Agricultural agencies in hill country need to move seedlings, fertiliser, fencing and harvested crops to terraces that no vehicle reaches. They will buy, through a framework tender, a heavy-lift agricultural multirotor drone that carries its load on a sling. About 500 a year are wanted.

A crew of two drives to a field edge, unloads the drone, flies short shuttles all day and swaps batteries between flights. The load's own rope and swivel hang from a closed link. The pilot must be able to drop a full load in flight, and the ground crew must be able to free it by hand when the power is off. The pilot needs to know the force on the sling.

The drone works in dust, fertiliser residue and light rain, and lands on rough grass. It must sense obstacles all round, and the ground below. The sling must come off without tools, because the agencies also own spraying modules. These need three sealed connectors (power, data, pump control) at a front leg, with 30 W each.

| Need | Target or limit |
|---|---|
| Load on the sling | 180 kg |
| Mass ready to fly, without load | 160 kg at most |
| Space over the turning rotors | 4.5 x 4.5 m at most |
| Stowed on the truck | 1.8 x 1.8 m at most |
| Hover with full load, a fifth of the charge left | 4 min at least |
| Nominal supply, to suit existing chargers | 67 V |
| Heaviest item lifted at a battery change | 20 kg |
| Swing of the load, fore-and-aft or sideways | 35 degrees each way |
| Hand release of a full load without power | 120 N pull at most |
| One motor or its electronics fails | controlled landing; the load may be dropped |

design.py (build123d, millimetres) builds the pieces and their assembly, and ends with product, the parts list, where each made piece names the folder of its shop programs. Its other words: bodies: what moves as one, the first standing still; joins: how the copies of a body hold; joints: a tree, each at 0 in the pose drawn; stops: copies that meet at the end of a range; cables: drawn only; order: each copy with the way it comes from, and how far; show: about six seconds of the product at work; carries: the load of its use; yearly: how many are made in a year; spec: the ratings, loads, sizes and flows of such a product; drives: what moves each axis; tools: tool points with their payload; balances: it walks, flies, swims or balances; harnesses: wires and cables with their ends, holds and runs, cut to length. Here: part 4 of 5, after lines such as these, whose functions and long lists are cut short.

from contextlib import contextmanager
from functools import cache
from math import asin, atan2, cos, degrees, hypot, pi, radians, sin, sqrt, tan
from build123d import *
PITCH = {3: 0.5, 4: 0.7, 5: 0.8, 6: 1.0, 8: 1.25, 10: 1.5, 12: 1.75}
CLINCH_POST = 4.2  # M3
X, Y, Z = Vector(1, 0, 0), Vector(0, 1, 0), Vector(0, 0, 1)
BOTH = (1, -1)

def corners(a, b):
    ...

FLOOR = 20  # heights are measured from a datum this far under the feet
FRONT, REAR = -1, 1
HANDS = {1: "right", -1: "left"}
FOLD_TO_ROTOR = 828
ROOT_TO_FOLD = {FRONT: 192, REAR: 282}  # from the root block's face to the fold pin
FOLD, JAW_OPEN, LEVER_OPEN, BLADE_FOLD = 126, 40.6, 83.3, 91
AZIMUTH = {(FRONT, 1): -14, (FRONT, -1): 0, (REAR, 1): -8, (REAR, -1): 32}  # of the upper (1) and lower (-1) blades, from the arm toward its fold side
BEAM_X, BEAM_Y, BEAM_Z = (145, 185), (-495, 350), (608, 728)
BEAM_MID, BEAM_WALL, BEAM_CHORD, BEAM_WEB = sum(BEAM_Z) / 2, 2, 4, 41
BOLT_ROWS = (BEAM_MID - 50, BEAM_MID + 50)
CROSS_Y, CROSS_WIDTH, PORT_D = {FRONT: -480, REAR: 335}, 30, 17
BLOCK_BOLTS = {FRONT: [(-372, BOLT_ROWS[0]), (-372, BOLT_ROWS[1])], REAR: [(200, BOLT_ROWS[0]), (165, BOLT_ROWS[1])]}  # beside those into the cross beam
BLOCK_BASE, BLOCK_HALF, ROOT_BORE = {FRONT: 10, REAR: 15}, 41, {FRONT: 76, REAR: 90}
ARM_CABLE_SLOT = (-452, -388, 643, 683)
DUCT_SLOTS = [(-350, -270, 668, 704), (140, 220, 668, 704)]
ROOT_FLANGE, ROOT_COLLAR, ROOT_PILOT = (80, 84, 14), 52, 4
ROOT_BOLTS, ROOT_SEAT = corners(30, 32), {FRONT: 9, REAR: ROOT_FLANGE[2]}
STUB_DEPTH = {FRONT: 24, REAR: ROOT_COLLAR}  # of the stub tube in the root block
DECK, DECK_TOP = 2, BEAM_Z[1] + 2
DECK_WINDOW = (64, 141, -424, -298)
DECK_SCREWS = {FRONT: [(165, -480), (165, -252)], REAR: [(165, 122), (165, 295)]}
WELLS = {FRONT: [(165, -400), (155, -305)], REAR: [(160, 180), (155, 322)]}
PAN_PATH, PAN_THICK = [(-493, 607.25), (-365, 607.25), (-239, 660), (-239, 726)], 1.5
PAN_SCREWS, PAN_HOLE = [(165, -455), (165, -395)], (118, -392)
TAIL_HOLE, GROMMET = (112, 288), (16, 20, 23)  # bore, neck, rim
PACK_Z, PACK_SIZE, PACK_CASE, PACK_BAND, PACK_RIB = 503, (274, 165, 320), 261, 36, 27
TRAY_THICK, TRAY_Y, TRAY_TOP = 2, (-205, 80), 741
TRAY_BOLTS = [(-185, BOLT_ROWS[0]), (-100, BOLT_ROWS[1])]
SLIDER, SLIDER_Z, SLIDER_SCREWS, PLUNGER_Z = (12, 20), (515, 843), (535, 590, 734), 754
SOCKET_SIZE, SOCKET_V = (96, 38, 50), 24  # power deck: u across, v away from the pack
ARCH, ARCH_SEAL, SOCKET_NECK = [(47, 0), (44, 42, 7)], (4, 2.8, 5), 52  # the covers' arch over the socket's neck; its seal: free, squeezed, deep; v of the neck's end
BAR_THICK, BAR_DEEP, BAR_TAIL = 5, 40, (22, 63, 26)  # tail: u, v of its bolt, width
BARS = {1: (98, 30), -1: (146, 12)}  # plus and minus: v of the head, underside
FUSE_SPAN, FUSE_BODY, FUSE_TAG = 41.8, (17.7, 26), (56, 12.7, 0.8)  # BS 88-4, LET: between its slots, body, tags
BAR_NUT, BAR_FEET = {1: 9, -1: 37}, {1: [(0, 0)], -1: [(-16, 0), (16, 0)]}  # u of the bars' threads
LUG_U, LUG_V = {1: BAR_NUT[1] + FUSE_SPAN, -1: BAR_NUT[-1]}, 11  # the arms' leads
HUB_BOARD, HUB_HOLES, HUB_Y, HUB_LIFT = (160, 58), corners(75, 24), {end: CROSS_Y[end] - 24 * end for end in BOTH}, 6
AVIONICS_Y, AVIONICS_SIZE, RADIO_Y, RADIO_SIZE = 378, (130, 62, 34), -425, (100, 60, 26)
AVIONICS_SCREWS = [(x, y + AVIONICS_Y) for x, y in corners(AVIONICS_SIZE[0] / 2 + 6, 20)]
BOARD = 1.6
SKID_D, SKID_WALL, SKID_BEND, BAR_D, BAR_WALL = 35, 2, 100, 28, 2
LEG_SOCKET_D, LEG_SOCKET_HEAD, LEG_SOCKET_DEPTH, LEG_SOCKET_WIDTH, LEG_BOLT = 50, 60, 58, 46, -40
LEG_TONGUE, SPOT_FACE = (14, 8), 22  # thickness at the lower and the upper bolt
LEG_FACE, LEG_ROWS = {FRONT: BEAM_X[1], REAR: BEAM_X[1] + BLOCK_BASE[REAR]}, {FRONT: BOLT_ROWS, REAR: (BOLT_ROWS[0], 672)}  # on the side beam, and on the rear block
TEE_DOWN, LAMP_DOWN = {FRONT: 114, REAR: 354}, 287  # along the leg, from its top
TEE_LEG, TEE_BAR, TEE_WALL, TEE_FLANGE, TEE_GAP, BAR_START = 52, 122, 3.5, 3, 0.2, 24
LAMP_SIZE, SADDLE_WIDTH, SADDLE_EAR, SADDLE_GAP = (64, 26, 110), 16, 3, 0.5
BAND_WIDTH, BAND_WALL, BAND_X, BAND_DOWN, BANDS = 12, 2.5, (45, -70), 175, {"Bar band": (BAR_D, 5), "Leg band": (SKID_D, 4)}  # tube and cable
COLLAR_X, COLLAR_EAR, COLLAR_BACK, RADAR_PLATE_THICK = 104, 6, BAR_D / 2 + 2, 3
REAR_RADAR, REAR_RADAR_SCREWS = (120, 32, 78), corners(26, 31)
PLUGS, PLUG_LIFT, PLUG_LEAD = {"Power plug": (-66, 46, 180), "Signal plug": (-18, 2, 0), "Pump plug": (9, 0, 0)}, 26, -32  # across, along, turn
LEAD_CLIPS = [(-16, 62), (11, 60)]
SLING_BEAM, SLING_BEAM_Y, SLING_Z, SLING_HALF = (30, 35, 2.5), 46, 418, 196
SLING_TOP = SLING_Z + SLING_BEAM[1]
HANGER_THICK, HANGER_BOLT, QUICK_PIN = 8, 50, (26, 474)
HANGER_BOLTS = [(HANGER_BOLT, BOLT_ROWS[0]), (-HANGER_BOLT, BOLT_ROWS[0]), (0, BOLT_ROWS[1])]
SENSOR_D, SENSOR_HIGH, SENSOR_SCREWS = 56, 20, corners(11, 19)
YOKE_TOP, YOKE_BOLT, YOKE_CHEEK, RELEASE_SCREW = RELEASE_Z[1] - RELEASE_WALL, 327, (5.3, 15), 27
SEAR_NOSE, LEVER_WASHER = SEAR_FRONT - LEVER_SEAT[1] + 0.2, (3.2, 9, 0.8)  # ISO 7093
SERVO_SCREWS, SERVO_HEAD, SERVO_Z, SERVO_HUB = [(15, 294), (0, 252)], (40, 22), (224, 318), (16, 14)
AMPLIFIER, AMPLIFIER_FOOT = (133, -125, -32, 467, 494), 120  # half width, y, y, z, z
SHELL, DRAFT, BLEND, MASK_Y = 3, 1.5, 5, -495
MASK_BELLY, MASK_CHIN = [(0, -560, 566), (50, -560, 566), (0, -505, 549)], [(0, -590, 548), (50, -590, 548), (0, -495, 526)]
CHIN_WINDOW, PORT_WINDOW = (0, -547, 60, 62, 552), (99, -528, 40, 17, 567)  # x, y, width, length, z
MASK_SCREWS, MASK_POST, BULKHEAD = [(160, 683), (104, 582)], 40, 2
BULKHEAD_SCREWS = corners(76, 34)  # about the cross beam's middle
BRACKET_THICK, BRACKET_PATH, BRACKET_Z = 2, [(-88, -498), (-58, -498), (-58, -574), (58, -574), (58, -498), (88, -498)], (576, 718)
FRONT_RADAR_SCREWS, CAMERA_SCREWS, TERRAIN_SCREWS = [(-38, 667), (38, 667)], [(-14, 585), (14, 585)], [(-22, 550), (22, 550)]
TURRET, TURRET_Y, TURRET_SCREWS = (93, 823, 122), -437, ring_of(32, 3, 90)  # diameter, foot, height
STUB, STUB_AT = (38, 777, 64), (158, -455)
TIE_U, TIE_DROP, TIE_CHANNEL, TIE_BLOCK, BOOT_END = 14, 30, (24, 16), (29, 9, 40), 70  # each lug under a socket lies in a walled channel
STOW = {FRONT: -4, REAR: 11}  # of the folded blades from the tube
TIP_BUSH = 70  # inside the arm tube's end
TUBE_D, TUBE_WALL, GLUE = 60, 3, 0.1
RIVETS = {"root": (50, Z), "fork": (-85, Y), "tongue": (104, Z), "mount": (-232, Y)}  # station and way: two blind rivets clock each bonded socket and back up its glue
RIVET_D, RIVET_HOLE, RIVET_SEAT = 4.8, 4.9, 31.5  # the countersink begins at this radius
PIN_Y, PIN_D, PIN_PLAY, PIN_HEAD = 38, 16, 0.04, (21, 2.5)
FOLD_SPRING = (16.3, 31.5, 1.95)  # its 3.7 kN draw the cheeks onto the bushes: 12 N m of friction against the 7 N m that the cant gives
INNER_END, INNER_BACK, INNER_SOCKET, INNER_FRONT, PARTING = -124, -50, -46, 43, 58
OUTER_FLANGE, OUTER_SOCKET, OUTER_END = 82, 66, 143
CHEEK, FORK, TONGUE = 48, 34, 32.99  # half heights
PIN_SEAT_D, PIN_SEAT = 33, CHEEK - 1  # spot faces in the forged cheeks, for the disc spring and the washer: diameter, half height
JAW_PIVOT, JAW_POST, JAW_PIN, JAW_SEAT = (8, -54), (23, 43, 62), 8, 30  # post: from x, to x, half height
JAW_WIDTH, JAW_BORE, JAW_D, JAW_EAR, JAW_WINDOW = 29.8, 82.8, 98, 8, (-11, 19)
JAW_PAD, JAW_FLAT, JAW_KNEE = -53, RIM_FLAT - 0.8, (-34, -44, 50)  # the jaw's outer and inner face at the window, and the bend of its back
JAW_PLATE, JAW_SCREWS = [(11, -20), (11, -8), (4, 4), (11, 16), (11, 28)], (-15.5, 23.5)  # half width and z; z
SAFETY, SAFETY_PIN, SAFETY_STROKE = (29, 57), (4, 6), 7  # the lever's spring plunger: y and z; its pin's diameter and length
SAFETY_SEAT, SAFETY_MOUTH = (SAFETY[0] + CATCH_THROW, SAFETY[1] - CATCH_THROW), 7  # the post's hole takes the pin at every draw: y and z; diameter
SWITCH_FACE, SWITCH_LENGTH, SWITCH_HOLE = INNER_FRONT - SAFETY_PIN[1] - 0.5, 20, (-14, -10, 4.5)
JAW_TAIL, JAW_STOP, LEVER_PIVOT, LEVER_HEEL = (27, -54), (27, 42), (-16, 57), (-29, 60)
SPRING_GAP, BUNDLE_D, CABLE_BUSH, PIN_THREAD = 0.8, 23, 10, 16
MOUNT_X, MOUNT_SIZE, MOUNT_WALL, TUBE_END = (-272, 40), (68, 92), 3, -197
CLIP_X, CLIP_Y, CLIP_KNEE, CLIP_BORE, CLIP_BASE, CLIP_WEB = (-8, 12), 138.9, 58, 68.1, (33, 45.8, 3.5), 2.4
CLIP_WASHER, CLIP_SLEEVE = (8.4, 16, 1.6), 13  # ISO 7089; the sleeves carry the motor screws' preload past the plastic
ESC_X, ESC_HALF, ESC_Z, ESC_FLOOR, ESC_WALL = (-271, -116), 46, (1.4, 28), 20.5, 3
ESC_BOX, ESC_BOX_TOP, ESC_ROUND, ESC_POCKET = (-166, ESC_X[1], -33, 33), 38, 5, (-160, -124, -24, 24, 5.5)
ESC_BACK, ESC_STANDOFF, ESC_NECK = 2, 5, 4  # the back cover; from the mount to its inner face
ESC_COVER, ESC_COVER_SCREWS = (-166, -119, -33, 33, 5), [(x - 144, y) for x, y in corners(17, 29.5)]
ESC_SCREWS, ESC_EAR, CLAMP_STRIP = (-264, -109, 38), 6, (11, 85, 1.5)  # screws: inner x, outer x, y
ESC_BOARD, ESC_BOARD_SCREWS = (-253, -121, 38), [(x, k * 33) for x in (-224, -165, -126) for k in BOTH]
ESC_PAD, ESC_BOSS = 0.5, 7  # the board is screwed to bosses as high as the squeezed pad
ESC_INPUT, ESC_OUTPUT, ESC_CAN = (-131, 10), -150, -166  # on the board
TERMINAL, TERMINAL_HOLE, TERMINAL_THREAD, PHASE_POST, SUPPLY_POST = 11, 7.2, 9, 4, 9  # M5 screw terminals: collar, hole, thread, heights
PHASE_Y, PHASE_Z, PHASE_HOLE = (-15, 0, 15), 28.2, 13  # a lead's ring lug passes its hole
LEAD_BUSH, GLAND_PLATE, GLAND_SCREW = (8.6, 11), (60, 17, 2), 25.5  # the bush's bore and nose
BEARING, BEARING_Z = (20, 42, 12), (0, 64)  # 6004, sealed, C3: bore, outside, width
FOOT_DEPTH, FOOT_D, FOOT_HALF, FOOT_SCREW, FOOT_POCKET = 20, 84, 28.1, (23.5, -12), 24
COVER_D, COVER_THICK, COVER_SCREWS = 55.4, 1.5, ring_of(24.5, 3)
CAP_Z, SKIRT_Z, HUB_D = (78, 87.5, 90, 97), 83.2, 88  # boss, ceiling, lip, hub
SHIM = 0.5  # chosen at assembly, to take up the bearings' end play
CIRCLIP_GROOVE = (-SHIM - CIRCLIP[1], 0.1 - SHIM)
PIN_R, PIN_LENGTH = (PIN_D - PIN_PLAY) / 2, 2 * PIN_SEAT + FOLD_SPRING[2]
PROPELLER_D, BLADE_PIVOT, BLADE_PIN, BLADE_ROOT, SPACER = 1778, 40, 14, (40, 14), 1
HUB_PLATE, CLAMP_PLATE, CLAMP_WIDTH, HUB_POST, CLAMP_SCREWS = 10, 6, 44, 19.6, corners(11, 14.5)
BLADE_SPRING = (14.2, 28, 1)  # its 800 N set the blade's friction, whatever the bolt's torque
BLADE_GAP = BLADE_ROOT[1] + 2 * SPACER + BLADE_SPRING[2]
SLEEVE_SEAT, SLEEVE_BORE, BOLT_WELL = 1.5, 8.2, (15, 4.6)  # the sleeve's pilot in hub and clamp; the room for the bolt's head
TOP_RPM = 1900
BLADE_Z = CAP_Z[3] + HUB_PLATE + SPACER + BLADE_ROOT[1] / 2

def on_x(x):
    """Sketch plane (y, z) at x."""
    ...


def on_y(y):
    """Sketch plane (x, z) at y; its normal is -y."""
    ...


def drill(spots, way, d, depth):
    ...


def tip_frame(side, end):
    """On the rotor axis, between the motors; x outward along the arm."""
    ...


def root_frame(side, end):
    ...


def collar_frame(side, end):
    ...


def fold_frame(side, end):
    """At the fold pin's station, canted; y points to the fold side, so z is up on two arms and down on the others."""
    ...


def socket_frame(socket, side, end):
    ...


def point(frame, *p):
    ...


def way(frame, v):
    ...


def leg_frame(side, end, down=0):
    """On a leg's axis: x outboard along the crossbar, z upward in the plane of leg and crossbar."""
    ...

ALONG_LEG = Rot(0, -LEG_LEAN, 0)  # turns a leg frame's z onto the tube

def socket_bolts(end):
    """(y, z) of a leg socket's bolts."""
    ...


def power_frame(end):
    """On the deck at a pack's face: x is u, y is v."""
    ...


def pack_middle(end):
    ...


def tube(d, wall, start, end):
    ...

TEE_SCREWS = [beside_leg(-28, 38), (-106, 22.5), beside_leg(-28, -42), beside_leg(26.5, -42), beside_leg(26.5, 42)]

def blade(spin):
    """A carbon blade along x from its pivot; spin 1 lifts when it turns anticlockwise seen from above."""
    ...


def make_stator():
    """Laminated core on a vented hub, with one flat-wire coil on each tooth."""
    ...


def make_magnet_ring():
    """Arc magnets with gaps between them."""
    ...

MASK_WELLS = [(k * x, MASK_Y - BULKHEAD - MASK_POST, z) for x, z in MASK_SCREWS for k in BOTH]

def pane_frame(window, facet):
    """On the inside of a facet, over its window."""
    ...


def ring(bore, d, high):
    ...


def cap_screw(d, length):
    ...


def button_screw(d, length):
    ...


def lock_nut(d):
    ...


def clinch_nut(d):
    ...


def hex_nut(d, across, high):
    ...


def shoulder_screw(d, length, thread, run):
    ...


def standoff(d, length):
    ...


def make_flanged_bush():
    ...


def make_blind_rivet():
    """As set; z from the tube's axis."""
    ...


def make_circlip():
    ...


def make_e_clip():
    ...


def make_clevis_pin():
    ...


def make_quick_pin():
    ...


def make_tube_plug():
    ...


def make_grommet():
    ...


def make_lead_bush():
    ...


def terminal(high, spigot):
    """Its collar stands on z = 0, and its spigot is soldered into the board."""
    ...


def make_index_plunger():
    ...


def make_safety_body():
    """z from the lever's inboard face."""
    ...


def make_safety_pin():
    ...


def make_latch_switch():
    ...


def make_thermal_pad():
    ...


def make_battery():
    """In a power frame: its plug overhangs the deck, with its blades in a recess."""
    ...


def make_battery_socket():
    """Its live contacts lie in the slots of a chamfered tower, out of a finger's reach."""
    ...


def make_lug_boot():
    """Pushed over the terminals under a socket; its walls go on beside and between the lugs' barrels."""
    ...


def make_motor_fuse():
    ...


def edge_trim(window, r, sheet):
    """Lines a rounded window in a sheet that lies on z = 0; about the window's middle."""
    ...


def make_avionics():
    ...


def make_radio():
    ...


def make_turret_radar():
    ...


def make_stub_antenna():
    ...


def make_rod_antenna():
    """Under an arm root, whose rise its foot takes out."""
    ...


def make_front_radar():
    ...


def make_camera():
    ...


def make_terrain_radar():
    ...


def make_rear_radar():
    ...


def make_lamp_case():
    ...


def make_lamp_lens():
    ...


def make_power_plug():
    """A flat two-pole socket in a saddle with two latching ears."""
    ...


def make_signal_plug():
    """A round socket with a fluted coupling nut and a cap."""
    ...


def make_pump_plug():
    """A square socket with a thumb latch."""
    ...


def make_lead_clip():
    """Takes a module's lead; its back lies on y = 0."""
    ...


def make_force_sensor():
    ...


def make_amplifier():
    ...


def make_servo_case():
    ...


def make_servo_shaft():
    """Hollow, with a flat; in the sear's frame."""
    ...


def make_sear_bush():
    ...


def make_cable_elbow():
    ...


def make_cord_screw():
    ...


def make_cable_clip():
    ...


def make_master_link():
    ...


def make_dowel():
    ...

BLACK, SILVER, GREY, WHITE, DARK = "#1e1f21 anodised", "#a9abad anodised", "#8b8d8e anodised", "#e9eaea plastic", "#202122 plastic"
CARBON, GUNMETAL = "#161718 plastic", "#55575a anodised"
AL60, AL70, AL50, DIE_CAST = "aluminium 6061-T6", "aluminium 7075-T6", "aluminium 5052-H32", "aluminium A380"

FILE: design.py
MADE = {
    (AL60, BLACK): ["Side beam right", "Side beam left", "Cross beam", "Front block right", "Front block left", "Leg socket", "Rear leg socket", "Lamp saddle", "Motor mount", "Sling shoe", "Sling beam", "Sensor bridge"],
    (AL70, BLACK): ["Rear block right", "Rear block left", "Arm root", "Rear arm root", "Inner joint", "Outer joint", "Clamp jaw", "Hanger", "Sling fork", "Cross link", "Sling stem"],
    (AL70, SILVER): ["Latch lever", "Blade hub", "Blade clamp", "Release yoke"],
    (AL60, SILVER): ["Motor base", "Bell cap"],
    (AL60, "aluminium"): ["Bearing spacer"],
    ("stainless steel 304", "stainless steel"): ["Release lever"],
    ("stainless steel 303", "stainless steel"): ["Blade sleeve", "Catch sleeve"],
    (DIE_CAST, "#8b8d8e paint"): ["Controller case"],
    (DIE_CAST, "#1e1f21 paint"): ["Controller back"],
    (AL60, GUNMETAL): ["Skid right", "Skid left", "Front crossbar", "Rear crossbar"],
    (AL60, "#4fae3c anodised"): ["Green collar", "Collar seat"],
    (AL50, BLACK): ["Front deck", "Rear deck", "Belly pan", "Battery tray", "Radar plate", "Plug plate", "Nose bulkhead", "Sensor bracket", "Bearing cover", "Release lid", "Jaw plate", "Gland plate"],
    (AL50, GREY): ["Terminal cover"],
    ("mild steel S235", "#a9abad nickel"): ["Flux ring"],
    ("alloy steel 42CrMo4", "zinc steel"): ["Fold pin"],
    ("alloy steel 42CrMo4", "blackened steel"): ["Motor shaft", "Sear"],
    ("alloy steel 42CrMo4", "#26272a zinc flake"): ["Hook", "Hook horn"],
    ("copper", "#c8551e paint"): ["Plus bar", "Minus bar"],
    ("acetal (POM)", DARK): ["Battery slider"],
    ("PA6", "#4a4b4c plastic"): ["Arm clip"],
    ("PA6-GF30", DARK): ["Tee half a", "Tee half b", "Bar band", "Leg band"],
    ("ASA", WHITE): ["Nose mask", "Nose hood", "Tail cover"],
    ("ASA", DARK): ["Release housing"],
    (AL50, "#dcdddd anodised"): ["Clamp strip"],
    ("acrylic", CARBON): ["Chin pane", "Port pane"],
    ("rubber EPDM", "black rubber"): ["Cable bush"],
    ("foam", "black rubber"): ["Controller gasket", "Window gasket", "Terminal gasket", "Hood gasket", "Tail gasket", "Arch seal"],  # closed-cell EPDM
    ("FR4", "green"): ["Controller board", "Interface board"],
}
PIECES, SHAPES = {}, {}
for (material, finish), names in MADE.items():
    for name in names:
        folder = name.lower().replace(" ", "_")
        PIECES[name], SHAPES[name] = {"folder": folder, "material": material, "finish": finish}, globals()["make_" + folder]


def thread(spots, toward, d, length, male=False, pitch=None):
    return [{"male": male, "d": d, "pitch": pitch or PITCH[d], "from": list(p), "to": list(Vector(p) + toward * length)} for p in spots]


def buy(name, sold_as, shape, finish=None, grams=None, **words):
    SHAPES[name] = shape
    PIECES[name] = {"bought": sold_as, **({"finish": finish} if finish else {}), **({"grams": grams} if grams else {}), **words}
    return name


def drilled_tube(span, sockets, side, end):
    """In the fold frame. Its two cross holes are a right angle apart, give or take the fold pin's cant."""
    with BuildPart() as part:
        add(tube(TUBE_D, TUBE_WALL, *span))
        for socket in sockets:
            (x, across), frame = RIVETS[socket], fold_frame(side, end).inverse() * socket_frame(socket, side, end)
            drill([point(frame, X * x - across * TUBE_D)], way(frame, across), RIVET_HOLE, 2 * TUBE_D)
    return part.part


def carbon_tube(name, span, sockets, end=FRONT):
    length = span[1] - span[0]
    for side, hand in HANDS.items():
        buy(f"{name} {hand}", f"carbon fibre tube {TUBE_D} x {TUBE_WALL} x {length}, cut and cross-drilled to order, {hand}", lambda side=side: drilled_tube(span, sockets, side, end), CARBON, round(0.83 * length), material="carbon fibre")


STUB_START = {end: -ROOT_TO_FOLD[end] - STUB_DEPTH[end] for end in BOTH}
BRACKET_FACE = BRACKET_PATH[2][1] - 1
carbon_tube("Arm tube", (OUTER_SOCKET, FOLD_TO_ROTOR + TUBE_END), ("tongue", "mount"))
carbon_tube("Front stub", (STUB_START[FRONT], INNER_SOCKET), ("root", "fork"))
carbon_tube("Rear stub", (STUB_START[REAR], INNER_SOCKET), ("root", "fork"), REAR)
buy("Blind rivet", "closed-end blind rivet 4.8 x 12, countersunk, stainless", make_blind_rivet, "blackened steel", 2, material="stainless steel 304", set=True)
MOTOR_KIT = "frameless outer-rotor motor kit 128 x 52, 36 flat-wire coils, 42 magnets, 67 V, 8 kW at 1900 rpm, 14 kW peak"
buy("Stator", MOTOR_KIT, make_stator, "copper", 2250)
buy("Magnet ring", MOTOR_KIT, make_magnet_ring, "nickel", 420)
buy("Bearing inner", "BEARING 6004", lambda: ring(BEARING[0], 28.2, BEARING[2]))
buy("Bearing outer", "BEARING 6004", lambda: ring(28.3, *BEARING[1:]))
buy("Circlip", "circlip DIN 471 20 x 1.2", make_circlip, "blackened steel", 2, material="spring steel")
buy("Shim", "shim ring DIN 988 20 x 28 x 0.5", lambda: ring(20.1, 28, SHIM), "blackened steel", material="spring steel")
buy("Blade ccw", "carbon folding propeller blade, 70 inch, anticlockwise", lambda: blade(1), CARBON, 360, material="carbon fibre")
buy("Blade cw", "carbon folding propeller blade, 70 inch, clockwise", lambda: blade(-1), CARBON, 360, material="carbon fibre")
buy("Blade spacer", "glass-filled nylon friction washer 14 x 34 x 1", lambda: ring(BLADE_PIN + 0.2, 34, SPACER), WHITE, 1, material="PA6-GF30")
buy("Blade spring", "disc spring washer DIN 2093 C 28 x 14.2 x 0.8, free height 1.8", lambda: ring(*BLADE_SPRING), "zinc steel", material="spring steel")  # drawn flat at its fitted height
buy("Latch pin", "shoulder screw ISO 7379 8 x 30, M6", lambda: shoulder_screw(JAW_PIN, JAW_SEAT, 6, 11), "zinc steel", 19, material="alloy steel 42CrMo4", threads=thread([(0, 0, -JAW_SEAT)], -Z, 6, 11, True))
PLUNGER = "index plunger M8 x 24, steel pin 4, stroke 7, sprung out with 8 to 18 N"
buy("Safety body", PLUNGER, make_safety_body, "blackened steel", 8, threads=thread([(0, 0, JAW_WIDTH)], -Z, 8, JAW_WIDTH - 6, True))
buy("Safety pin", PLUNGER, make_safety_pin, DARK, 6)
buy("Latch switch", "inductive switch 4 x 20 for steel only, IP67, 12 V 0.1 W, with lead", make_latch_switch, "stainless steel", 1.5)
buy("Fold spring", "disc spring washer DIN 2093 A 31.5 x 16.3 x 1.75, free height 2.45", lambda: ring(*FOLD_SPRING), "blackened steel", material="spring steel")  # drawn flat at its fitted height
buy("Fold bush", "flanged bronze bush 16 x 20 x 18", make_flanged_bush, "bronze", 21, material="phosphor bronze")
buy("Pin washer", "ISO7089 M10", lambda: ring(10.5, 20, 2))
buy("Clip washer", "ISO7089 M8", lambda: ring(*CLIP_WASHER))
buy("Clip sleeve", f"compression limiter M8, 12.8 x {CLIP_BASE[2]}", lambda: ring(CLIP_WASHER[0], CLIP_SLEEVE - 0.2, CLIP_BASE[2]), "stainless steel", material="stainless steel 304")
buy("Disc spring", "disc spring washer DIN 2093 A 12.5 x 6.2 x 0.7, free height 1", lambda: ring(6.2, 12.5, SPRING_GAP), "zinc steel", material="spring steel")  # presses with 600 N; drawn flat at its fitted height
buy("Tube plug", "ribbed sealing plug without head, for bores of 58 to 60", make_tube_plug, DARK, 10, material="LDPE")
buy("Thermal pad", "glass-reinforced silicone thermal pad 0.5 mm, 6 W/m K, 4 kV", make_thermal_pad, "grey rubber", 12, material="silicone")
buy("Grommet", "rubber grommet 16 x 20", make_grommet, "black rubber", 2, material="rubber")
buy("Lead bush", "stepped rubber cable seal for 8 to 10 mm, hole 13", make_lead_bush, "black rubber", 1, material="rubber")
for name, high, spigot in (("Phase terminal", PHASE_POST, 6), ("Supply terminal", SUPPLY_POST, BOARD)):
    buy(name, f"solder-in screw terminal M5, 180 A, {high} high", lambda size=(high, spigot): terminal(*size), "tin", material="brass C360", threads=thread([(0, 0, high)], -Z, 5, TERMINAL_THREAD))
buy("Battery", "smart lithium battery 18S 66.6 V 38 Ah, 500 A, 900 A for 10 s, with fuse, protection, thermistor, precharge and main switch", make_battery, "#8b8d8e paint", 16000)
buy("Battery socket", "finger-proof battery socket with floating contacts, 100 V 500 A, 900 A for 10 s, with fused XT30 tap and data port", make_battery_socket, DARK, 320,
    threads=[t for k in BOTH for t in thread([(k * BAR_TAIL[0], BAR_TAIL[1], BARS[k][1])], -Z, 8, 10) + thread([(k * 40, SOCKET_V, 0)], Z, 5, 12) + thread([(k * TIE_U, SOCKET_V, -TIE_DROP)], Z, 8, 14)])
buy("Lug boot", "rubber terminal boot of the battery socket", make_lug_boot, "black rubber", 22, material="rubber")
buy("Motor fuse", "fuse 180 A 150 V DC, BS 88-4 LET, with bolted tags", make_motor_fuse, "#e2ded2 plastic", 22)
buy("Fuse insulator", f"insulating spacer M6 x {BARS[1][1] + BAR_THICK}", lambda: hex_nut(6, 17, BARS[1][1] + BAR_THICK), "#a3261c plastic", 16, threads=thread([(0, 0, 0)], Z, 6, BARS[1][1] + BAR_THICK))
for name, *size in (("Deck trim", DECK_WINDOW, 12, DECK), ("Duct trim", DUCT_SLOTS[0], 15, BEAM_WALL), ("Slot trim", ARM_CABLE_SLOT, 15, BEAM_WALL)):
    buy(name, f"rubber grommet strip for 2 mm sheet, {2 * (size[0][1] - size[0][0] + size[0][3] - size[0][2] - size[1])} long", lambda size=size: edge_trim(*size), "black rubber", material="rubber")
buy("Battery latch", "index plunger M6, pin 4 x 5, with rest position", make_index_plunger, DARK, 11, threads=thread([(0, 0, 0)], -Z, 6, SLIDER[0], True))
for pole, name in ((1, "Tall insulator"), (-1, "Short insulator")):
    buy(name, f"insulating spacer M4 x {BARS[pole][1]}", lambda high=BARS[pole][1]: hex_nut(4, 11, high), "#a3261c plastic", 4, threads=thread([(0, 0, 0)], Z, 4, BARS[pole][1]))
buy("Board post", f"STANDOFF M3x{DECK + HUB_LIFT}", lambda: ring(3, CLINCH_POST, DECK + HUB_LIFT))
buy("Mask post", f"hexagon spacer M4 x {MASK_POST}, male and female", lambda: standoff(4, MASK_POST), "brass", material="brass C360", threads=thread([(0, 0, 0)], -Z, 4, 5, True) + thread([(0, 0, MASK_POST)], -Z, 4, 10))
buy("Avionics", "flight controller IP67 with two IMUs and two barometers, 12 V 6 W", make_avionics, SILVER, 320)
buy("Radio", "RTK receiver and 2.4/5.8 GHz link, 12 V 6 W", make_radio, SILVER, 180, threads=thread([(k * 40, 0, 0) for k in BOTH], Z, 4, 9))
buy("Turret radar", "360 degree obstacle radar, 12 V 10 W", make_turret_radar, DARK, 520, threads=thread([(*p, 0) for p in TURRET_SCREWS], Z, 4, 9))
buy("Front radar", "forward imaging radar, 12 V 5 W", make_front_radar, "#3a3b3c plastic", 260, threads=thread([(x, BRACKET_FACE, z) for x, z in FRONT_RADAR_SCREWS], -Y, 4, 9))
buy("Terrain radar", "terrain radar, 12 V 2 W", make_terrain_radar, DARK, 90, threads=thread([(x, MASK_Y - BULKHEAD, z) for x, z in TERRAIN_SCREWS], -Y, 4, 9))
buy("Rear radar", "rear obstacle radar, 12 V 4 W", make_rear_radar, DARK, 200, threads=thread([(x, 0, z) for x, z in REAR_RADAR_SCREWS], Y, 4, 9))
buy("Camera", "pilot camera 120 degrees, USB 5 V 2 W", make_camera, DARK, 60, threads=thread([(x, BRACKET_FACE, z) for x, z in CAMERA_SCREWS], -Y, 3, 7))
buy("Stub antenna", "helical RTK antenna with M12 stud and lead", make_stub_antenna, DARK, 40, threads=thread([(0, 0, 0)], -Z, 12, 10, True, 1))
buy("Antenna nut", "ISO4035 M12x1", lambda: hex_nut(12, 18, 6))
buy("Rod antenna", "2.4/5.8 GHz rod antenna with foot and lead", make_rod_antenna, DARK, 35)
LAMP = "LED flood lamp 48 to 80 V 75 W IP67"
buy("Lamp case", LAMP, make_lamp_case, BLACK, 190, threads=thread([(k * (SKID_D / 2 + 7.5), 0, 0) for k in BOTH], -Y, 4, 12))
buy("Lamp lens", LAMP, make_lamp_lens, "#d5d7d8 plastic", 20)
for name, kind, shape, grams in (("Power plug", "flat socket IP67, 2 power and 2 signal poles, with latching saddle", make_power_plug, 32), ("Signal plug", "round socket M16 IP67, 4 poles, with cap, foot", make_signal_plug, 25),
                                 ("Pump plug", "latching socket IP67, 4 poles, with foot", make_pump_plug, 20)):
    buy(name, f"{kind} and lead", shape, DARK, grams, threads=thread([(0, 11, k * 14) for k in BOTH], -Y, 3, 6))
buy("Lead clip", "adhesive cable clip 9 mm, open", make_lead_clip, DARK, 2, material="PA6")
buy("Plate spacer", f"spacer sleeve 4.3 x 8 x {PLUG_LIFT}", lambda: ring(4.3, 8, PLUG_LIFT), BLACK, 2, material=AL60)
buy("Force sensor", "three-axis force sensor 5 kN", make_force_sensor, "stainless steel", 220, threads=thread([(*p, 0) for p in SENSOR_SCREWS], -Z, 5, 9) + thread([(*p, -SENSOR_HIGH) for p in SENSOR_SCREWS], Z, 5, 9))
buy("Load amplifier", "three-channel load amplifier with CAN, 48 to 80 V 3 W, with converter and driver for a servo", make_amplifier, "#6f7172 paint", 550, threads=thread([(k * AMPLIFIER_FOOT, -SLING_BEAM_Y, SLING_TOP) for k in BOTH], Z, 6, 13))
SERVO = "spur gear servo 12 V 12 W, 3 N m at 10 rpm, 5 N m peak, turned back by 0.4 N m without power, with hollow shaft and position switch"
buy("Servo case", SERVO, make_servo_case, "#d0d2d3 paint", 210, threads=thread([(x, YOKE_CHEEK[1], z) for x, z in SERVO_SCREWS], Y, 4, 11))
buy("Servo shaft", SERVO, make_servo_shaft, "stainless steel", 16)
buy("Sear bush", "PTFE-lined bush 10 x 12 x 8", make_sear_bush, "bronze", 2, material="phosphor bronze")
buy("Lever washer", "ISO7093 M3", lambda: ring(*LEVER_WASHER))
buy("Stem pin", "ISO2338 6x30", make_dowel)
buy("Cable elbow", "right-angle cable outlet 8 mm, with solder cups and an M3 thread for its clamp screw", make_cable_elbow, DARK, 4, material="PA6", threads=thread([(5, -6, 0)], Y, 3, 12))
buy("Cord screw", "TAPPING 2.9x6.5", make_cord_screw, "stainless steel")
buy("Cable clip", "adhesive cable clip 4 mm", make_cable_clip, DARK, 1, material="PA6")
buy("Master link", "master link 12 mm, grade 80", make_master_link, "#3a3b3c paint", 360, material="alloy steel 42CrMo4")  # rope and swivel go with the load
buy("Clevis pin", "clevis pin 10 x 42 with groove", make_clevis_pin, "blackened steel", 28, material="alloy steel 42CrMo4")
buy("E-clip", "DIN6799 8", make_e_clip)
buy("Quick pin", "ball lock pin 10 x 37", make_quick_pin, "stainless steel", 45, material="stainless steel 420")


# ---------------------------------------------------------------- assembly, step by step

PLACES, BODIES, JOINS, JOINTS, STOPS, DRIVES, HARNESSES, NAMED = {}, {"body": []}, [], [], [], [], [], {}
STEPS, BODY = [[]], ["body"]
HERE = Location()
ARMS = [(side, end) for end in (FRONT, REAR) for side in BOTH]


def xyz(v):
    return [round(c, 4) for c in v]


def floored(p):
    return xyz(Vector(p) - Z * FLOOR)


def place(name, at):
    PLACES.setdefault(name, []).append(at)
    copy = f"{name}-{len(PLACES[name])}"
    BODIES.setdefault(BODY[-1], []).append(copy)
    return copy


def step(copies, source, travel, **words):
    STEPS[-1].append({"put": copies, **words} | ({"from": xyz(source), "travel": travel} if source is not None else {}))
    return copies


def fit(name, at=HERE, source=None, travel=40, to=None, by="glue"):
    """Puts one copy, which comes from the direction `source`, and joins it to another if one is named."""
    [copy] = step([place(name, at)], source, travel)
    if to:
        JOINS.append([copy, to, by])
    return copy


def fit_along(name, frame, spots, out, travel):
    """Puts round parts whose z points along `out`, from that side."""
    return step([place(name, frame * Plane(tuple(p), z_dir=out).location) for p in spots], way(frame, out), travel)


def screws(d, length, frame, spots, out, button=False):
    # Stainless A4-80; those that take no lock nut have a locking patch
    kind, standard, shape = ("Button screw", "ISO7380", button_screw) if button else ("Cap screw", "ISO4762", cap_screw)
    return fit_along(buy(f"{kind} M{d}x{length}", f"{standard} M{d}x{length}", lambda: shape(d, length), "stainless steel"), frame, spots, out, length + 2)


def nuts(d, frame, spots, out):
    return fit_along(buy(f"Lock nut M{d}", f"ISO10511 M{d}", lambda: lock_nut(d), "stainless steel"), frame, spots, out, 2 * d + 2)


def clinch(d, sheet, frame, spots, out):
    name = buy(f"Clinch nut M{d}", f"CLINCH M{d}", lambda: clinch_nut(d))
    JOINS.extend([nut, sheet, "press"] for nut in fit_along(name, frame, spots, out, 6))


def rivets(socket, side, end, into):
    x, across = RIVETS[socket]
    for out in (across, -across):
        JOINS.append([*fit_along("Blind rivet", socket_frame(socket, side, end), [X * x], out, 15), into, "stake"])


@contextmanager
def group(name, source, travel):
    """What is put inside is built aside, and then fitted as one."""
    STEPS.append([])
    yield
    built = STEPS.pop()
    STEPS[-1].append({"group": name, "steps": built})
    step(["@" + name], source, travel)


@contextmanager
def body(name):
    BODY.append(name)
    yield
    BODY.pop()


def hinge(name, on, frame, at, axis, **words):
    JOINTS.append({"name": name, "type": "hinge", "on": on, "moves": name, "at": floored(point(frame, *at)), "axis": [round(c, 7) for c in way(frame, axis)], **words})


def stop(joint, at, *between):
    STOPS.append({"joint": joint, "at": at, "between": list(between)})


def arm_name(side, end):
    return f"{'front' if end == FRONT else 'rear'} {'right' if side > 0 else 'left'}"


def rotor_name(side, end, level):
    return f"{arm_name(side, end)} {'upper' if level > 0 else 'lower'} rotor"


def motor_frame(side, end, level):
    return tip_frame(side, end) * Rot(90 - 90 * level, 0, 0) * Pos(0, 0, MOUNT_SIZE[1] / 2)


def controller_frame(side, end, flank):
    return tip_frame(side, end) * Rot(-90 * flank, 0, 0) * Pos(0, 0, MOUNT_SIZE[0] / 2 + ESC_STANDOFF)


def hub_frame(end):
    return Pos(0, HUB_Y[end], DECK_TOP) * Rot(0, 0, 90 - 90 * end)


def azimuth(side, end, level):
    return -side * end * AZIMUTH[end, level]


def stowed(side, end):
    """Joint values at which an arm's blades lie back along its tube."""
    values = {}
    for level in BOTH:
        rotor = rotor_name(side, end, level)
        values |= {rotor: 90 - azimuth(side, end, level) - side * end * STOW[end], f"{rotor} blade 1": 90, f"{rotor} blade 2": -90}
    return values


def build_frame():
    step([place("Cross beam", Pos(0, CROSS_Y[end], BEAM_MID)) for end in (FRONT, REAR)], None, 0)
    for side, hand in ((1, "right"), (-1, "left")):
        out = side * X
        fit(f"Side beam {hand}", HERE, out)
        step([place(f"{where} block {hand}", HERE) for where in ("Front", "Rear")], out, 40)
        for end, thick in BLOCK_BASE.items():
            face = side * (BEAM_X[1] + thick)
            screws(10, 65 + thick, HERE, [(face, CROSS_Y[end], z) for z in BOLT_ROWS], out)
            screws(10, 55 + thick, HERE, [(face, *p) for p in BLOCK_BOLTS[end]], out)
        bolts = BLOCK_BOLTS[FRONT] + BLOCK_BOLTS[REAR]
        fit_along("Pin washer", HERE, [(side * BEAM_X[0], *p) for p in bolts], -out, 20)
        nuts(10, HERE, [(side * (BEAM_X[0] - 2), *p) for p in bolts], -out)
        for name, (y0, y1, z0, z1) in (("Slot trim", ARM_CABLE_SLOT), *(("Duct trim", slot) for slot in DUCT_SLOTS)):
            fit(name, Plane((side * BEAM_X[0], (y0 + y1) / 2, (z0 + z1) / 2), x_dir=Y, z_dir=out).location, -out, 10)


def fit_band(name, frame, held):
    """Returns where the cable lies: under the half toward +y."""
    d, cable = BANDS[name]
    halves = [fit(name, frame * Rot(0, 0, 90 + 90 * k), way(frame, k * Y), 30, held, "clamp") for k in BOTH]
    screws(4, 12, frame, [(0, -SADDLE_EAR, k * (d / 2 + 7.5)) for k in BOTH], -Y, True)
    nuts(4, frame, [(0, SADDLE_EAR, k * (d / 2 + 7.5)) for k in BOTH], Y)
    return {"by": halves[0], "at": floored(point(frame, 0, (d + cable) / 2, 0)), "along": xyz(way(frame, -X))}


def bolt_front_leg(side, row, length):
    at = socket_bolts(FRONT)[row]
    screws(8, length, HERE, [(side * BEAM_X[0], *at)], -side * X, True)
    nuts(8, HERE, [(side * (LEG_FACE[FRONT] + LEG_TONGUE[row]), *at)], side * X)


def build_skids():
    for side in BOTH:
        with group(f"skid {side}", side * X, 80):
            NAMED["skid", side] = fit(f"Skid {HANDS[side]}")
            for end in BOTH:
                leg = leg_frame(side, end) * ALONG_LEG
                NAMED["socket", side, end] = fit("Leg socket" if end == FRONT else "Rear leg socket", leg_frame(side, end), way(leg, Z), 70)
                screws(6, 60, leg, [(LEG_SOCKET_D / 2, 0, LEG_BOLT)], X, True)
                nuts(6, leg, [(-LEG_SOCKET_D / 2, 0, LEG_BOLT)], -X)
        bolt_front_leg(side, 1, 60)
        for thick, tapped, rear in zip(LEG_TONGUE, (28, 22), socket_bolts(REAR)):
            screws(8, tapped, HERE, [(side * (LEG_FACE[REAR] + thick), *rear)], side * X)


def build_crossbars():
    flange = TEE_GAP + TEE_FLANGE
    for end, name in ((FRONT, "Front crossbar"), (REAR, "Rear crossbar")):
        tees = {side: leg_frame(side, end, TEE_DOWN[end]) for side in BOTH}
        back, middle = way(tees[1], Y), Pos(0, tees[1].position.Y, tees[1].position.Z)
        halves = step([place("Tee half a", tees[1]), place("Tee half b", tees[-1])], back, 30)
        NAMED["bar", end] = bar = fit(name, middle, -back)
        halves = halves + step([place("Tee half b", tees[1]), place("Tee half a", tees[-1])], -back, 30)
        JOINS.extend([half, NAMED["skid", side], "clamp"] for half, side in zip(halves, 2 * BOTH))
        for side, tee in tees.items():
            plated = (side, end) == (1, FRONT)
            for x, z in TEE_SCREWS[2 * plated:]:
                screws(4, 12, tee, [(x, -side * flange, z)], -side * Y)
            if plated:
                fit_along("Plate spacer", tee, [(x, -flange, z) for x, z in TEE_SCREWS[:2]], -Y, 30)
                with group("plug plate", -back, 40):
                    panel = tee * Pos(0, -flange - PLUG_LIFT, 0) * ALONG_LEG
                    plate = fit("Plug plate", panel)
                    for x, z in LEAD_CLIPS:
                        fit("Lead clip", panel * Pos(x, -2, z), -back, 20, plate)
                    for kind, (x, z, turn) in PLUGS.items():
                        plug = panel * Pos(x, -13, z) * Rot(0, turn, 0)
                        fit(kind, plug, -back)
                        screws(3, 6, plug, [(0, 13, k * 14) for k in BOTH], Y, True)
                screws(4, 40, tee, [(x, -flange - PLUG_LIFT - 2, z) for x, z in TEE_SCREWS[:2]], -Y)
            nuts(4, tee, [(x, side * flange, z) for x, z in TEE_SCREWS], side * Y)
        if end == FRONT:
            NAMED["bar bands"] = [fit_band("Bar band", middle * Pos(x, 0, 0), bar) for x in BAND_X]
    NAMED["leg band"] = fit_band("Leg band", leg_frame(1, REAR, BAND_DOWN) * ALONG_LEG * Rot(0, -90, 0), NAMED["skid", 1])
    face, bolts = COLLAR_BACK + RADAR_PLATE_THICK, corners(COLLAR_X, BAR_D / 2 + 7.5)
    for name, source in (("Green collar", -Y), ("Collar seat", Y)):
        JOINS.extend([half, bar, "clamp"] for half in step([place(name, middle * Pos(side * COLLAR_X, 0, 0)) for side in BOTH], source, 40))
    screws(4, 12, middle, [(x, -COLLAR_EAR, z) for x, z in bolts], -Y)
    with group("rear radar", Y, 40):
        fit("Radar plate", middle * on_y(face).location)
        fit("Rear radar", middle * Pos(0, face, 0), Y)
        screws(4, 10, middle, [(x, COLLAR_BACK, z) for x, z in REAR_RADAR_SCREWS], -Y, True)
    screws(4, 8, middle, [(x, face, z) for x, z in bolts], Y, True)
    for side in BOTH:
        lamp = leg_frame(side, FRONT, LAMP_DOWN) * ALONG_LEG * Rot(0, 0, 90 - 90 * side)
        step([place(name, lamp * Pos(0, -SKID_D / 2, 0)) for name in ("Lamp case", "Lamp lens")], way(lamp, -Y), 40)
        fit("Lamp saddle", lamp * Plane((0, 0, 0), x_dir=Z, z_dir=X).location, way(lamp, Y), 45, NAMED["skid", side], "clamp")
        screws(4, 30, lamp, [(k * (SKID_D / 2 + 7.5), SADDLE_EAR, 0) for k in BOTH], Y)

def build_bays():
    inside = BEAM_X[0] - TRAY_THICK
    with group("tray", -Z, 280):
        tray = fit("Battery tray")
        NAMED["tray clip"] = fit("Cable clip", Plane((-120, 66, PACK_Z - TRAY_THICK), x_dir=-Y, z_dir=-Z).location, -Z, 20, tray)
        for side, end in ARMS:
            slider = Pos(side * inside, pack_middle(end), 0) * Rot(0, 0, 90 - 90 * side)
            fit("Battery slider", slider, -side * X)
            screws(5, 12, slider, [(TRAY_THICK, 0, z) for z in SLIDER_SCREWS[:2]], X, True)
    for side in BOTH:
        screws(5, 12, HERE, [(side * BEAM_X[0], pack_middle(end), SLIDER_SCREWS[2]) for end in BOTH], side * X, True)
        fit("Hanger", on_x(side * (BEAM_X[1] + HANGER_THICK / 2) - HANGER_THICK / 2).location, side * X, 20)
        for length, thick, spots in ((55, 0, TRAY_BOLTS), (60, HANGER_THICK, HANGER_BOLTS)):
            screws(8, length, HERE, [(side * inside, *p) for p in spots], -side * X, True)
            nuts(8, HERE, [(side * (BEAM_X[1] + thick), *p) for p in spots], side * X)


def build_decks():
    for end, name in ((FRONT, "Front deck"), (REAR, "Rear deck")):
        power, hub = power_frame(end), hub_frame(end)
        with group(name.lower(), Z, 60):
            plate = fit(name)
            JOINS.extend([post, plate, "press"] for post in step([place("Board post", hub * Pos(*p, -DECK)) for p in HUB_HOLES], -Z, 12))
            if end == REAR:
                clinch(4, plate, HERE, [(*p, BEAM_Z[1]) for p in AVIONICS_SCREWS], -Z)
            fit("Hood gasket" if end == FRONT else "Tail gasket", HERE, Z, 20, plate)
            NAMED["battery socket", end] = socket = fit("Battery socket", power, Z, 60)
            fit("Arch seal", power * on_y(SOCKET_NECK - 1.5).location, Z, 50, socket)
            screws(5, 12, power, [(k * 40, SOCKET_V, -DECK) for k in BOTH], -Z, True)
            NAMED["tie", end] = screws(8, 12, power, [(k * TIE_U, SOCKET_V, -TIE_DROP) for k in BOTH], -Z)
            for pole, bar, post in ((-1, "Minus bar", "Short insulator"), (1, "Plus bar", "Tall insulator")):
                v, z = BARS[pole]
                feet = [(a, v + b) for a, b in BAR_FEET[pole]]
                fit_along(post, power, [(*p, 0) for p in feet], Z, 30)
                screws(4, 6, power, [(*p, -DECK) for p in feet], -Z, True)
                with group(f"{name} {bar}".lower(), Z, 40):
                    clinch(6, fit(bar, power), power, [(a, v + b, z) for a, b in corners(BAR_NUT[pole], LUG_V)], -Z)
                screws(4, 10, power, [(*p, z + BAR_THICK) for p in feet], Z, True)
                screws(8, 14, power, [(pole * BAR_TAIL[0], BAR_TAIL[1], z + BAR_THICK)], Z)
                lugs = [(a, v + b, z + BAR_THICK + FUSE_TAG[2] * (pole > 0)) for a, b in corners(LUG_U[pole], LUG_V)]
                if pole > 0:
                    fit_along("Fuse insulator", power, [(a, b, 0) for a, b, _ in lugs], Z, 40)
                    screws(6, 12, power, [(a, b, -DECK) for a, b, _ in lugs], -Z, True)
                    step([place("Motor fuse", power * Pos(a, v + b, z + BAR_THICK)) for a, b in corners(BAR_NUT[pole] + FUSE_SPAN / 2, LUG_V)], Z, 30)
                    screws(6, 10, power, [(a, v + b, lugs[0][2]) for a, b in corners(BAR_NUT[pole], LUG_V)], Z)
                NAMED["studs", end, pole] = list(zip(screws(6, 12, power, lugs, Z), lugs))
            NAMED["hub", end] = fit("Interface board", hub * Pos(0, 0, HUB_LIFT), Z)
            screws(3, 6, hub, [(*p, HUB_LIFT + BOARD) for p in HUB_HOLES], Z, True)
            if end == FRONT:
                step([place("Deck trim", Pos(k * sum(DECK_WINDOW[:2]) / 2, sum(DECK_WINDOW[2:]) / 2, BEAM_Z[1])) for k in BOTH], Z, 10)
            else:
                fit_along("Grommet", HERE, [(k * TAIL_HOLE[0], TAIL_HOLE[1], BEAM_Z[1]) for k in BOTH], Z, 20)
                fit("Avionics", Pos(0, AVIONICS_Y, DECK_TOP), Z)
                screws(4, 8, HERE, [(*p, DECK_TOP + 3) for p in AVIONICS_SCREWS], Z, True)
        NAMED["decks"], *_ = screws(4, 6, HERE, [(k * x, y, DECK_TOP) for x, y in DECK_SCREWS[end] for k in BOTH], Z, True)
    for end in (FRONT, REAR):
        fit("Lug boot", power_frame(end), -Z, 30, NAMED["battery socket", end], "press")
    with group("belly pan", -Z, 140):
        fit("Belly pan")
        fit("Radio", Pos(0, RADIO_Y, BEAM_Z[0]), Z)
        screws(4, 8, HERE, [(k * 40, RADIO_Y, BEAM_Z[0] - PAN_THICK) for k in BOTH], -Z, True)
        fit_along("Grommet", HERE, [(k * PAN_HOLE[0], PAN_HOLE[1], BEAM_Z[0] - DECK) for k in BOTH], Z, 20)
    screws(4, 6, HERE, [(k * x, y, BEAM_Z[0] - PAN_THICK) for x, y in PAN_SCREWS for k in BOTH], -Z, True)


def build_motor(side, end, level):
    frame, rotor = motor_frame(side, end, level), rotor_name(side, end, level)
    spun, out = frame * Rot(0, 0, level * azimuth(side, end, level)), way(frame, Z)
    with group(rotor + " motor", out, 40):
        base = fit("Motor base", frame)
        inners = []
        for z, source in zip(BEARING_Z, (-out, out)):
            outer = place("Bearing outer", frame * Pos(0, 0, z))
            with body(rotor):
                inners.append(place("Bearing inner", frame * Pos(0, 0, z)))
            step([outer, inners[-1]], source, 30)
            JOINS.append([outer, base, "press"])
            if len(inners) == 1:
                with body(rotor):
                    fit("Bearing spacer", frame, out, 70)
        NAMED["stator", side, end, level] = stator = fit("Stator", frame, out, 50, base)
        with body(rotor):
            with group(rotor + " bell", out, 100):
                cap = fit("Bell cap", spun)
                shaft = fit("Motor shaft", spun, out, 110, cap, "press")
                flux = fit("Flux ring", spun, -out, 100, cap)
                magnets = fit("Magnet ring", spun, -out, 90, flux)
            JOINS.extend([inner, shaft, by] for inner, by in zip(inners, ("glue", "press")))
            fit("Shim", spun * Pos(0, 0, -SHIM), -out, 20)
            fit("Circlip", spun * Pos(0, 0, CIRCLIP_GROOVE[0]), -out, 20, shaft, "snap")
        fit("Bearing cover", frame * Pos(0, 0, -FOOT_DEPTH - COVER_THICK), -out, 15)
        screws(3, 6, frame, [(*p, -FOOT_DEPTH - COVER_THICK) for p in COVER_SCREWS], -Z, True)
    hinge(rotor, BODY[-1], tip_frame(side, end), (0, 0, level * (MOUNT_SIZE[1] / 2 + BEARING_Z[1])), Z)
    DRIVES.append({"joint": rotor, "by": [stator, magnets], "rated": 40, "peak": 70, "speed": TOP_RPM * 6, "brake": False})


def build_arm(side, end):
    name, tip, fold, root, hand = arm_name(side, end), tip_frame(side, end), fold_frame(side, end), root_frame(side, end), -side * end
    arm, jaw, lever, safety, out = f"{name} arm", f"{name} jaw", f"{name} lever", f"{name} safety pin", way(tip, X)
    with group(name + " stub", out, 70):
        stub = fit(f"{'Front' if end == FRONT else 'Rear'} stub {HANDS[side]}", fold)
        NAMED["root bush", side, end] = fit("Cable bush", fold * on_x(STUB_START[end]).location, -out, 20, stub)
        fit("Arm root" if end == FRONT else "Rear arm root", collar_frame(side, end), -out, 110, stub)
        rivets("root", side, end, stub)
    screws(8, ROOT_SEAT[end] + 16, root, [(ROOT_SEAT[end], *p) for p in ROOT_BOLTS], X)
    fork = fit("Inner joint", fold, out, 100, stub)
    rivets("fork", side, end, stub)
    NAMED["latch switch", side, end] = fit("Latch switch", fold * Plane((SWITCH_FACE, SAFETY_SEAT[0], hand * SAFETY_SEAT[1]), z_dir=-X).location, -out, 20, fork)
    with body(arm), group(arm, out, 120):
        tongue = fit("Outer joint", fold)
        for k in BOTH:
            JOINS.append([*fit_along("Fold bush", fold, [(0, PIN_Y, k * TONGUE)], k * Z, 30), tongue, "press"])
        arm_tube = fit(f"Arm tube {HANDS[side]}", fold, out, 100, tongue)
        rivets("tongue", side, end, arm_tube)
        NAMED["tip bush", side, end] = fit("Cable bush", tip * on_x(TUBE_END - TIP_BUSH).location, out, TIP_BUSH + 10, arm_tube)
        NAMED["mount", side, end] = mount = fit("Motor mount", tip, out, 100, arm_tube)
        rivets("mount", side, end, arm_tube)
        fit("Tube plug", tip * on_x(-FOOT_D / 2 - 2).location, out, 100, mount, "press")
        for level in BOTH:
            build_motor(side, end, level)
        for flank in BOTH:
            feet = lambda extra: [(x, flank * (MOUNT_SIZE[0] / 2 + extra), z) for x, z in corners(FOOT_SCREW[0], MOUNT_SIZE[1] / 2 + FOOT_SCREW[1])]
            if end == REAR and flank == hand:
                fit("Arm clip", tip * Rot(90 - 90 * hand, 0, 0), way(tip, hand * Y))
                fit_along("Clip sleeve", tip, feet(0), flank * Y, 10)
                fit_along("Clip washer", tip, feet(CLIP_BASE[2]), flank * Y, 10)
                screws(8, 25, tip, feet(CLIP_BASE[2] + CLIP_WASHER[2]), flank * Y, True)
            else:
                screws(8, 20, tip, feet(0), flank * Y, True)
    fit_along("Fold spring", fold, [(0, PIN_Y, hand * PIN_SEAT)], hand * Z, 20)
    fit_along("Fold pin", fold, [(0, PIN_Y, hand * (PIN_LENGTH - PIN_SEAT))], hand * Z, 110)
    fit_along("Pin washer", fold, [(0, PIN_Y, -hand * PIN_SEAT)], -hand * Z, 20)
    screws(8, 16, fold, [(0, PIN_Y, -hand * (PIN_SEAT + 2))], -hand * Z, True)
    latch = fold * Pos(PARTING, 0, 0) * Rot(0, 90 - 90 * hand, 0)
    with body(jaw):
        clamp = fit("Clamp jaw", latch, way(latch, -Y), 80)
        fit("Jaw plate", latch * on_y(JAW_PAD).location, way(latch, -Y), 10)
        screws(3, 6, latch, [(0, JAW_PAD - 1.5, z) for z in JAW_SCREWS], -Y, True)
        washers = [fit_along("Disc spring", latch, [(k * JAW_EAR / 2, *LEVER_PIVOT)], k * X, 20)[0] for k in BOTH]
    fit_along("Latch pin", fold, [(INNER_FRONT + JAW_SEAT, JAW_PIVOT[0], hand * JAW_PIVOT[1])], X, 45)
    catch = fit("Catch sleeve", fold * Plane((INNER_FRONT, JAW_PIVOT[0], -hand * JAW_PIVOT[1]), x_dir=-Y, z_dir=X).location, out, 20)
    screws(6, 40, fold, [(INNER_FRONT + JAW_SEAT, JAW_PIVOT[0], -hand * JAW_PIVOT[1])], X)
    with body(lever):
        [handle] = step([place("Latch lever", latch)], way(latch, Z), 40, turn={"at": floored(point(latch, 0, *LEVER_PIVOT)), "axis": xyz(way(latch, X)), "angle": 45})
    with body(jaw):
        screws(6, 40, latch, [(-hand * JAW_WIDTH / 2, *LEVER_PIVOT)], -hand * X, True)
        nuts(6, latch, [(hand * JAW_WIDTH / 2, *LEVER_PIVOT)], hand * X)
    plunger = []
    for carrier, piece in ((lever, "Safety body"), (safety, "Safety pin")):
        with body(carrier):
            plunger.append(place(piece, fold * Plane((PARTING - JAW_WIDTH / 2, SAFETY[0], hand * SAFETY[1]), z_dir=X).location))
    NAMED["latched", side, end], pin = step(plunger, out, 45)
    hinge(arm, "body", fold, (0, PIN_Y, 0), Z, range=[0, FOLD], after={safety: SAFETY_STROKE, lever: LEVER_OPEN, jaw: JAW_OPEN, **stowed(side, end)}, holds_by=[clamp, tongue])
    hinge(jaw, "body", latch, (0, *JAW_PIVOT), X, range=[0, JAW_OPEN], after={safety: SAFETY_STROKE, lever: LEVER_OPEN}, holds_by=[handle, catch])
    hinge(lever, jaw, latch, (0, *LEVER_PIVOT), X, range=[0, LEVER_OPEN], after={safety: SAFETY_STROKE}, holds_by=[washers[0], handle])
    hinge(safety, lever, fold, (PARTING, SAFETY[0], hand * SAFETY[1]), X, type="slide", range=[0, SAFETY_STROKE], holds_by=plunger)
    for at in (0, SAFETY_STROKE):
        stop(safety, at, pin, plunger[0])
    for at in (0, FOLD):
        stop(arm, at, tongue, fork)
    stop(jaw, JAW_OPEN, clamp, fork)
    stop(lever, 0, handle, catch)
    stop(lever, LEVER_OPEN, handle, clamp)
    with body(arm):
        for flank in BOTH:
            build_controller(side, end, flank)
        for frame in (controller_frame(side, end, flank) for flank in BOTH):
            fit("Terminal gasket", frame * Pos(0, 0, ESC_BOX_TOP - ESC_Z[0]), way(frame, Z), 20)
            fit("Terminal cover", frame, way(frame, Z), 20)
            screws(3, 6, frame, [(*p, ESC_BOX_TOP + 2) for p in ESC_COVER_SCREWS], Z, True)


def build_controller(side, end, flank):
    frame, back, (inner, outer, y) = controller_frame(side, end, flank), ESC_FLOOR - ESC_PAD, ESC_SCREWS
    name, out = f"{arm_name(side, end)} controller {flank}", way(frame, Z)
    fit("Window gasket", frame * Pos(0, 0, -ESC_STANDOFF), out, 20, NAMED["mount", side, end])
    fit("Controller back", frame, out, 20)
    fit("Controller gasket", frame, out, 20)
    with group(name, out, 50):
        case = fit("Controller case", frame)
        JOINS.extend([bush, case, "press"] for bush in fit_along("Lead bush", frame, [(ESC_X[1], across, PHASE_Z) for across in PHASE_Y], X, 10))
        fit("Gland plate", frame * Pos(0, 0, PHASE_Z) * on_x(ESC_X[1]).location, way(frame, X), 10)
        screws(3, 6, frame, [(ESC_X[1] + GLAND_PLATE[2], k * GLAND_SCREW, PHASE_Z) for k in BOTH], X, True)
        fit("Thermal pad", frame * Pos(0, 0, back), -out)
        with group(name + " board", -out, 40):
            NAMED["controller", side, end, flank] = board = fit("Controller board", frame * Pos(0, 0, back) * Rot(180, 0, 0))
            for kind, up, high, spots in (("Phase", Z, PHASE_POST, [(ESC_OUTPUT, -across, back) for across in PHASE_Y]), ("Supply", -Z, SUPPLY_POST, [(ESC_INPUT[0], -pole * ESC_INPUT[1], back - BOARD) for pole in BOTH])):
                JOINS.extend([post, board, "solder"] for post in fit_along(f"{kind} terminal", frame, spots, up, 10))
                tops = [Vector(p) + up * high for p in spots]
                NAMED[kind, side, end, flank] = list(zip(screws(5, 8, frame, tops, up, True), tops))
        screws(3, 6, frame, [(*p, back - BOARD) for p in ESC_BOARD_SCREWS], -Z, True)
    fit("Clamp strip", frame * Pos(inner, 0, ESC_Z[1]), out, 20)
    screws(4, 40, frame, [(inner, k * y, ESC_Z[1] + CLAMP_STRIP[2]) for k in BOTH], Z, True)
    NAMED["closed", side, end], _ = screws(4, 16, frame, [(outer, k * y, ESC_EAR) for k in BOTH], Z, True)


def build_propeller(side, end, level):
    rotor, turn = rotor_name(side, end, level), azimuth(side, end, level)
    spun = motor_frame(side, end, level) * Rot(0, 0, level * turn)
    out, top = way(spun, Z), CAP_Z[3] + HUB_PLATE + BLADE_GAP
    pivots = lambda z: [(k * BLADE_PIVOT, 0, z) for k in BOTH]
    with body(rotor):
        with group(rotor + " propeller", out, 20):
            fit("Blade hub", spun * Pos(0, 0, CAP_Z[3]))
            fit_along("Blade sleeve", spun, pivots(top - BLADE_GAP - SLEEVE_SEAT), Z, 30)
            spacers = fit_along("Blade spacer", spun, pivots(top - BLADE_GAP), Z, 30)
            for k, spacer in enumerate(spacers):
                name, root = f"{rotor} blade {k + 1}", tip_frame(side, end) * Rot(0, 0, turn + 180 * k) * Pos(BLADE_PIVOT, 0, level * (MOUNT_SIZE[1] / 2 + BLADE_Z))
                with body(name):
                    copy = fit("Blade ccw" if side * end * level > 0 else "Blade cw", root, out, 30)
                hinge(name, rotor, root, (0, 0, 0), Z, range=[-BLADE_FOLD, BLADE_FOLD], holds_by=[spacer, copy])
            fit_along("Blade spacer", spun, pivots(top - BLADE_SPRING[2] - SPACER), Z, 20)
            fit_along("Blade spring", spun, pivots(top - BLADE_SPRING[2]), Z, 20)
            fit("Blade clamp", spun * Pos(0, 0, top), out, 20)
            screws(8, 40, spun, pivots(CAP_Z[3] + BOLT_WELL[1]), -Z, True)
            nuts(8, spun, pivots(top + CLAMP_PLATE), Z)
        screws(6, 45, spun, [(*p, top + CLAMP_PLATE) for p in CLAMP_SCREWS], Z)


def build_nose():
    face = MASK_Y - BULKHEAD
    for side in BOTH:
        root = root_frame(side, FRONT)
        NAMED["rod", side] = fit("Rod antenna", root, way(root, -Z), 20)
        screws(4, 10, root, [(ROOT_FLANGE[2] / 2, k * 17, -ROOT_FLANGE[1] / 2 - 3) for k in BOTH], -Z, True)
    with group("bulkhead", -Y, 40):
        clinch(4, fit("Nose bulkhead", on_y(MASK_Y).location), HERE, [(x, MASK_Y, z) for x, _, z in MASK_WELLS], Y)
        fit("Terrain radar", HERE, -Y)
        screws(4, 10, HERE, [(x, MASK_Y, z) for x, z in TERRAIN_SCREWS], Y, True)
        fit_along("Mask post", HERE, [(x, face, z) for x, _, z in MASK_WELLS], -Y, 10)
    with group("sensors", -Y, 90):
        fit("Sensor bracket")
        step([place("Front radar", HERE), place("Camera", HERE)], -Y, 20)
        screws(4, 10, HERE, [(x, BRACKET_FACE + 2, z) for x, z in FRONT_RADAR_SCREWS], Y, True)
        screws(3, 8, HERE, [(x, BRACKET_FACE + 2, z) for x, z in CAMERA_SCREWS], Y, True)
    NAMED["sensors"], *_ = screws(4, 10, HERE, [(x, face - BRACKET_THICK, z + BEAM_MID) for x, z in BULKHEAD_SCREWS], -Y, True)
    with group("hood", Z, 100):
        fit("Nose hood")
        fit("Turret radar", Pos(0, TURRET_Y, TURRET[1]), Z)
        screws(4, 10, HERE, [(x, y + TURRET_Y, TURRET[1] - SHELL) for x, y in TURRET_SCREWS], -Z, True)
        stubs = [(k * STUB_AT[0], STUB_AT[1]) for k in BOTH]
        fit_along("Stub antenna", HERE, [(*p, STUB[1]) for p in stubs], Z, 20)
        fit_along("Antenna nut", HERE, [(*p, STUB[1] - SHELL) for p in stubs], -Z, 50)
    fit("Tail cover", HERE, Z, 100)
    screws(4, 10, HERE, [(k * x, y, DECK_TOP + SHELL) for end in BOTH for x, y in WELLS[end] for k in BOTH], Z)
    with group("mask", -Y, 140):
        mask = fit("Nose mask")
        for name, window, facet in (("Chin pane", CHIN_WINDOW, MASK_CHIN), ("Port pane", PORT_WINDOW, MASK_BELLY)):
            fit(name, pane_frame(window, facet), Y, 110, mask)
    screws(4, 10, HERE, [(x, y - SHELL, z) for x, y, z in MASK_WELLS], -Y)
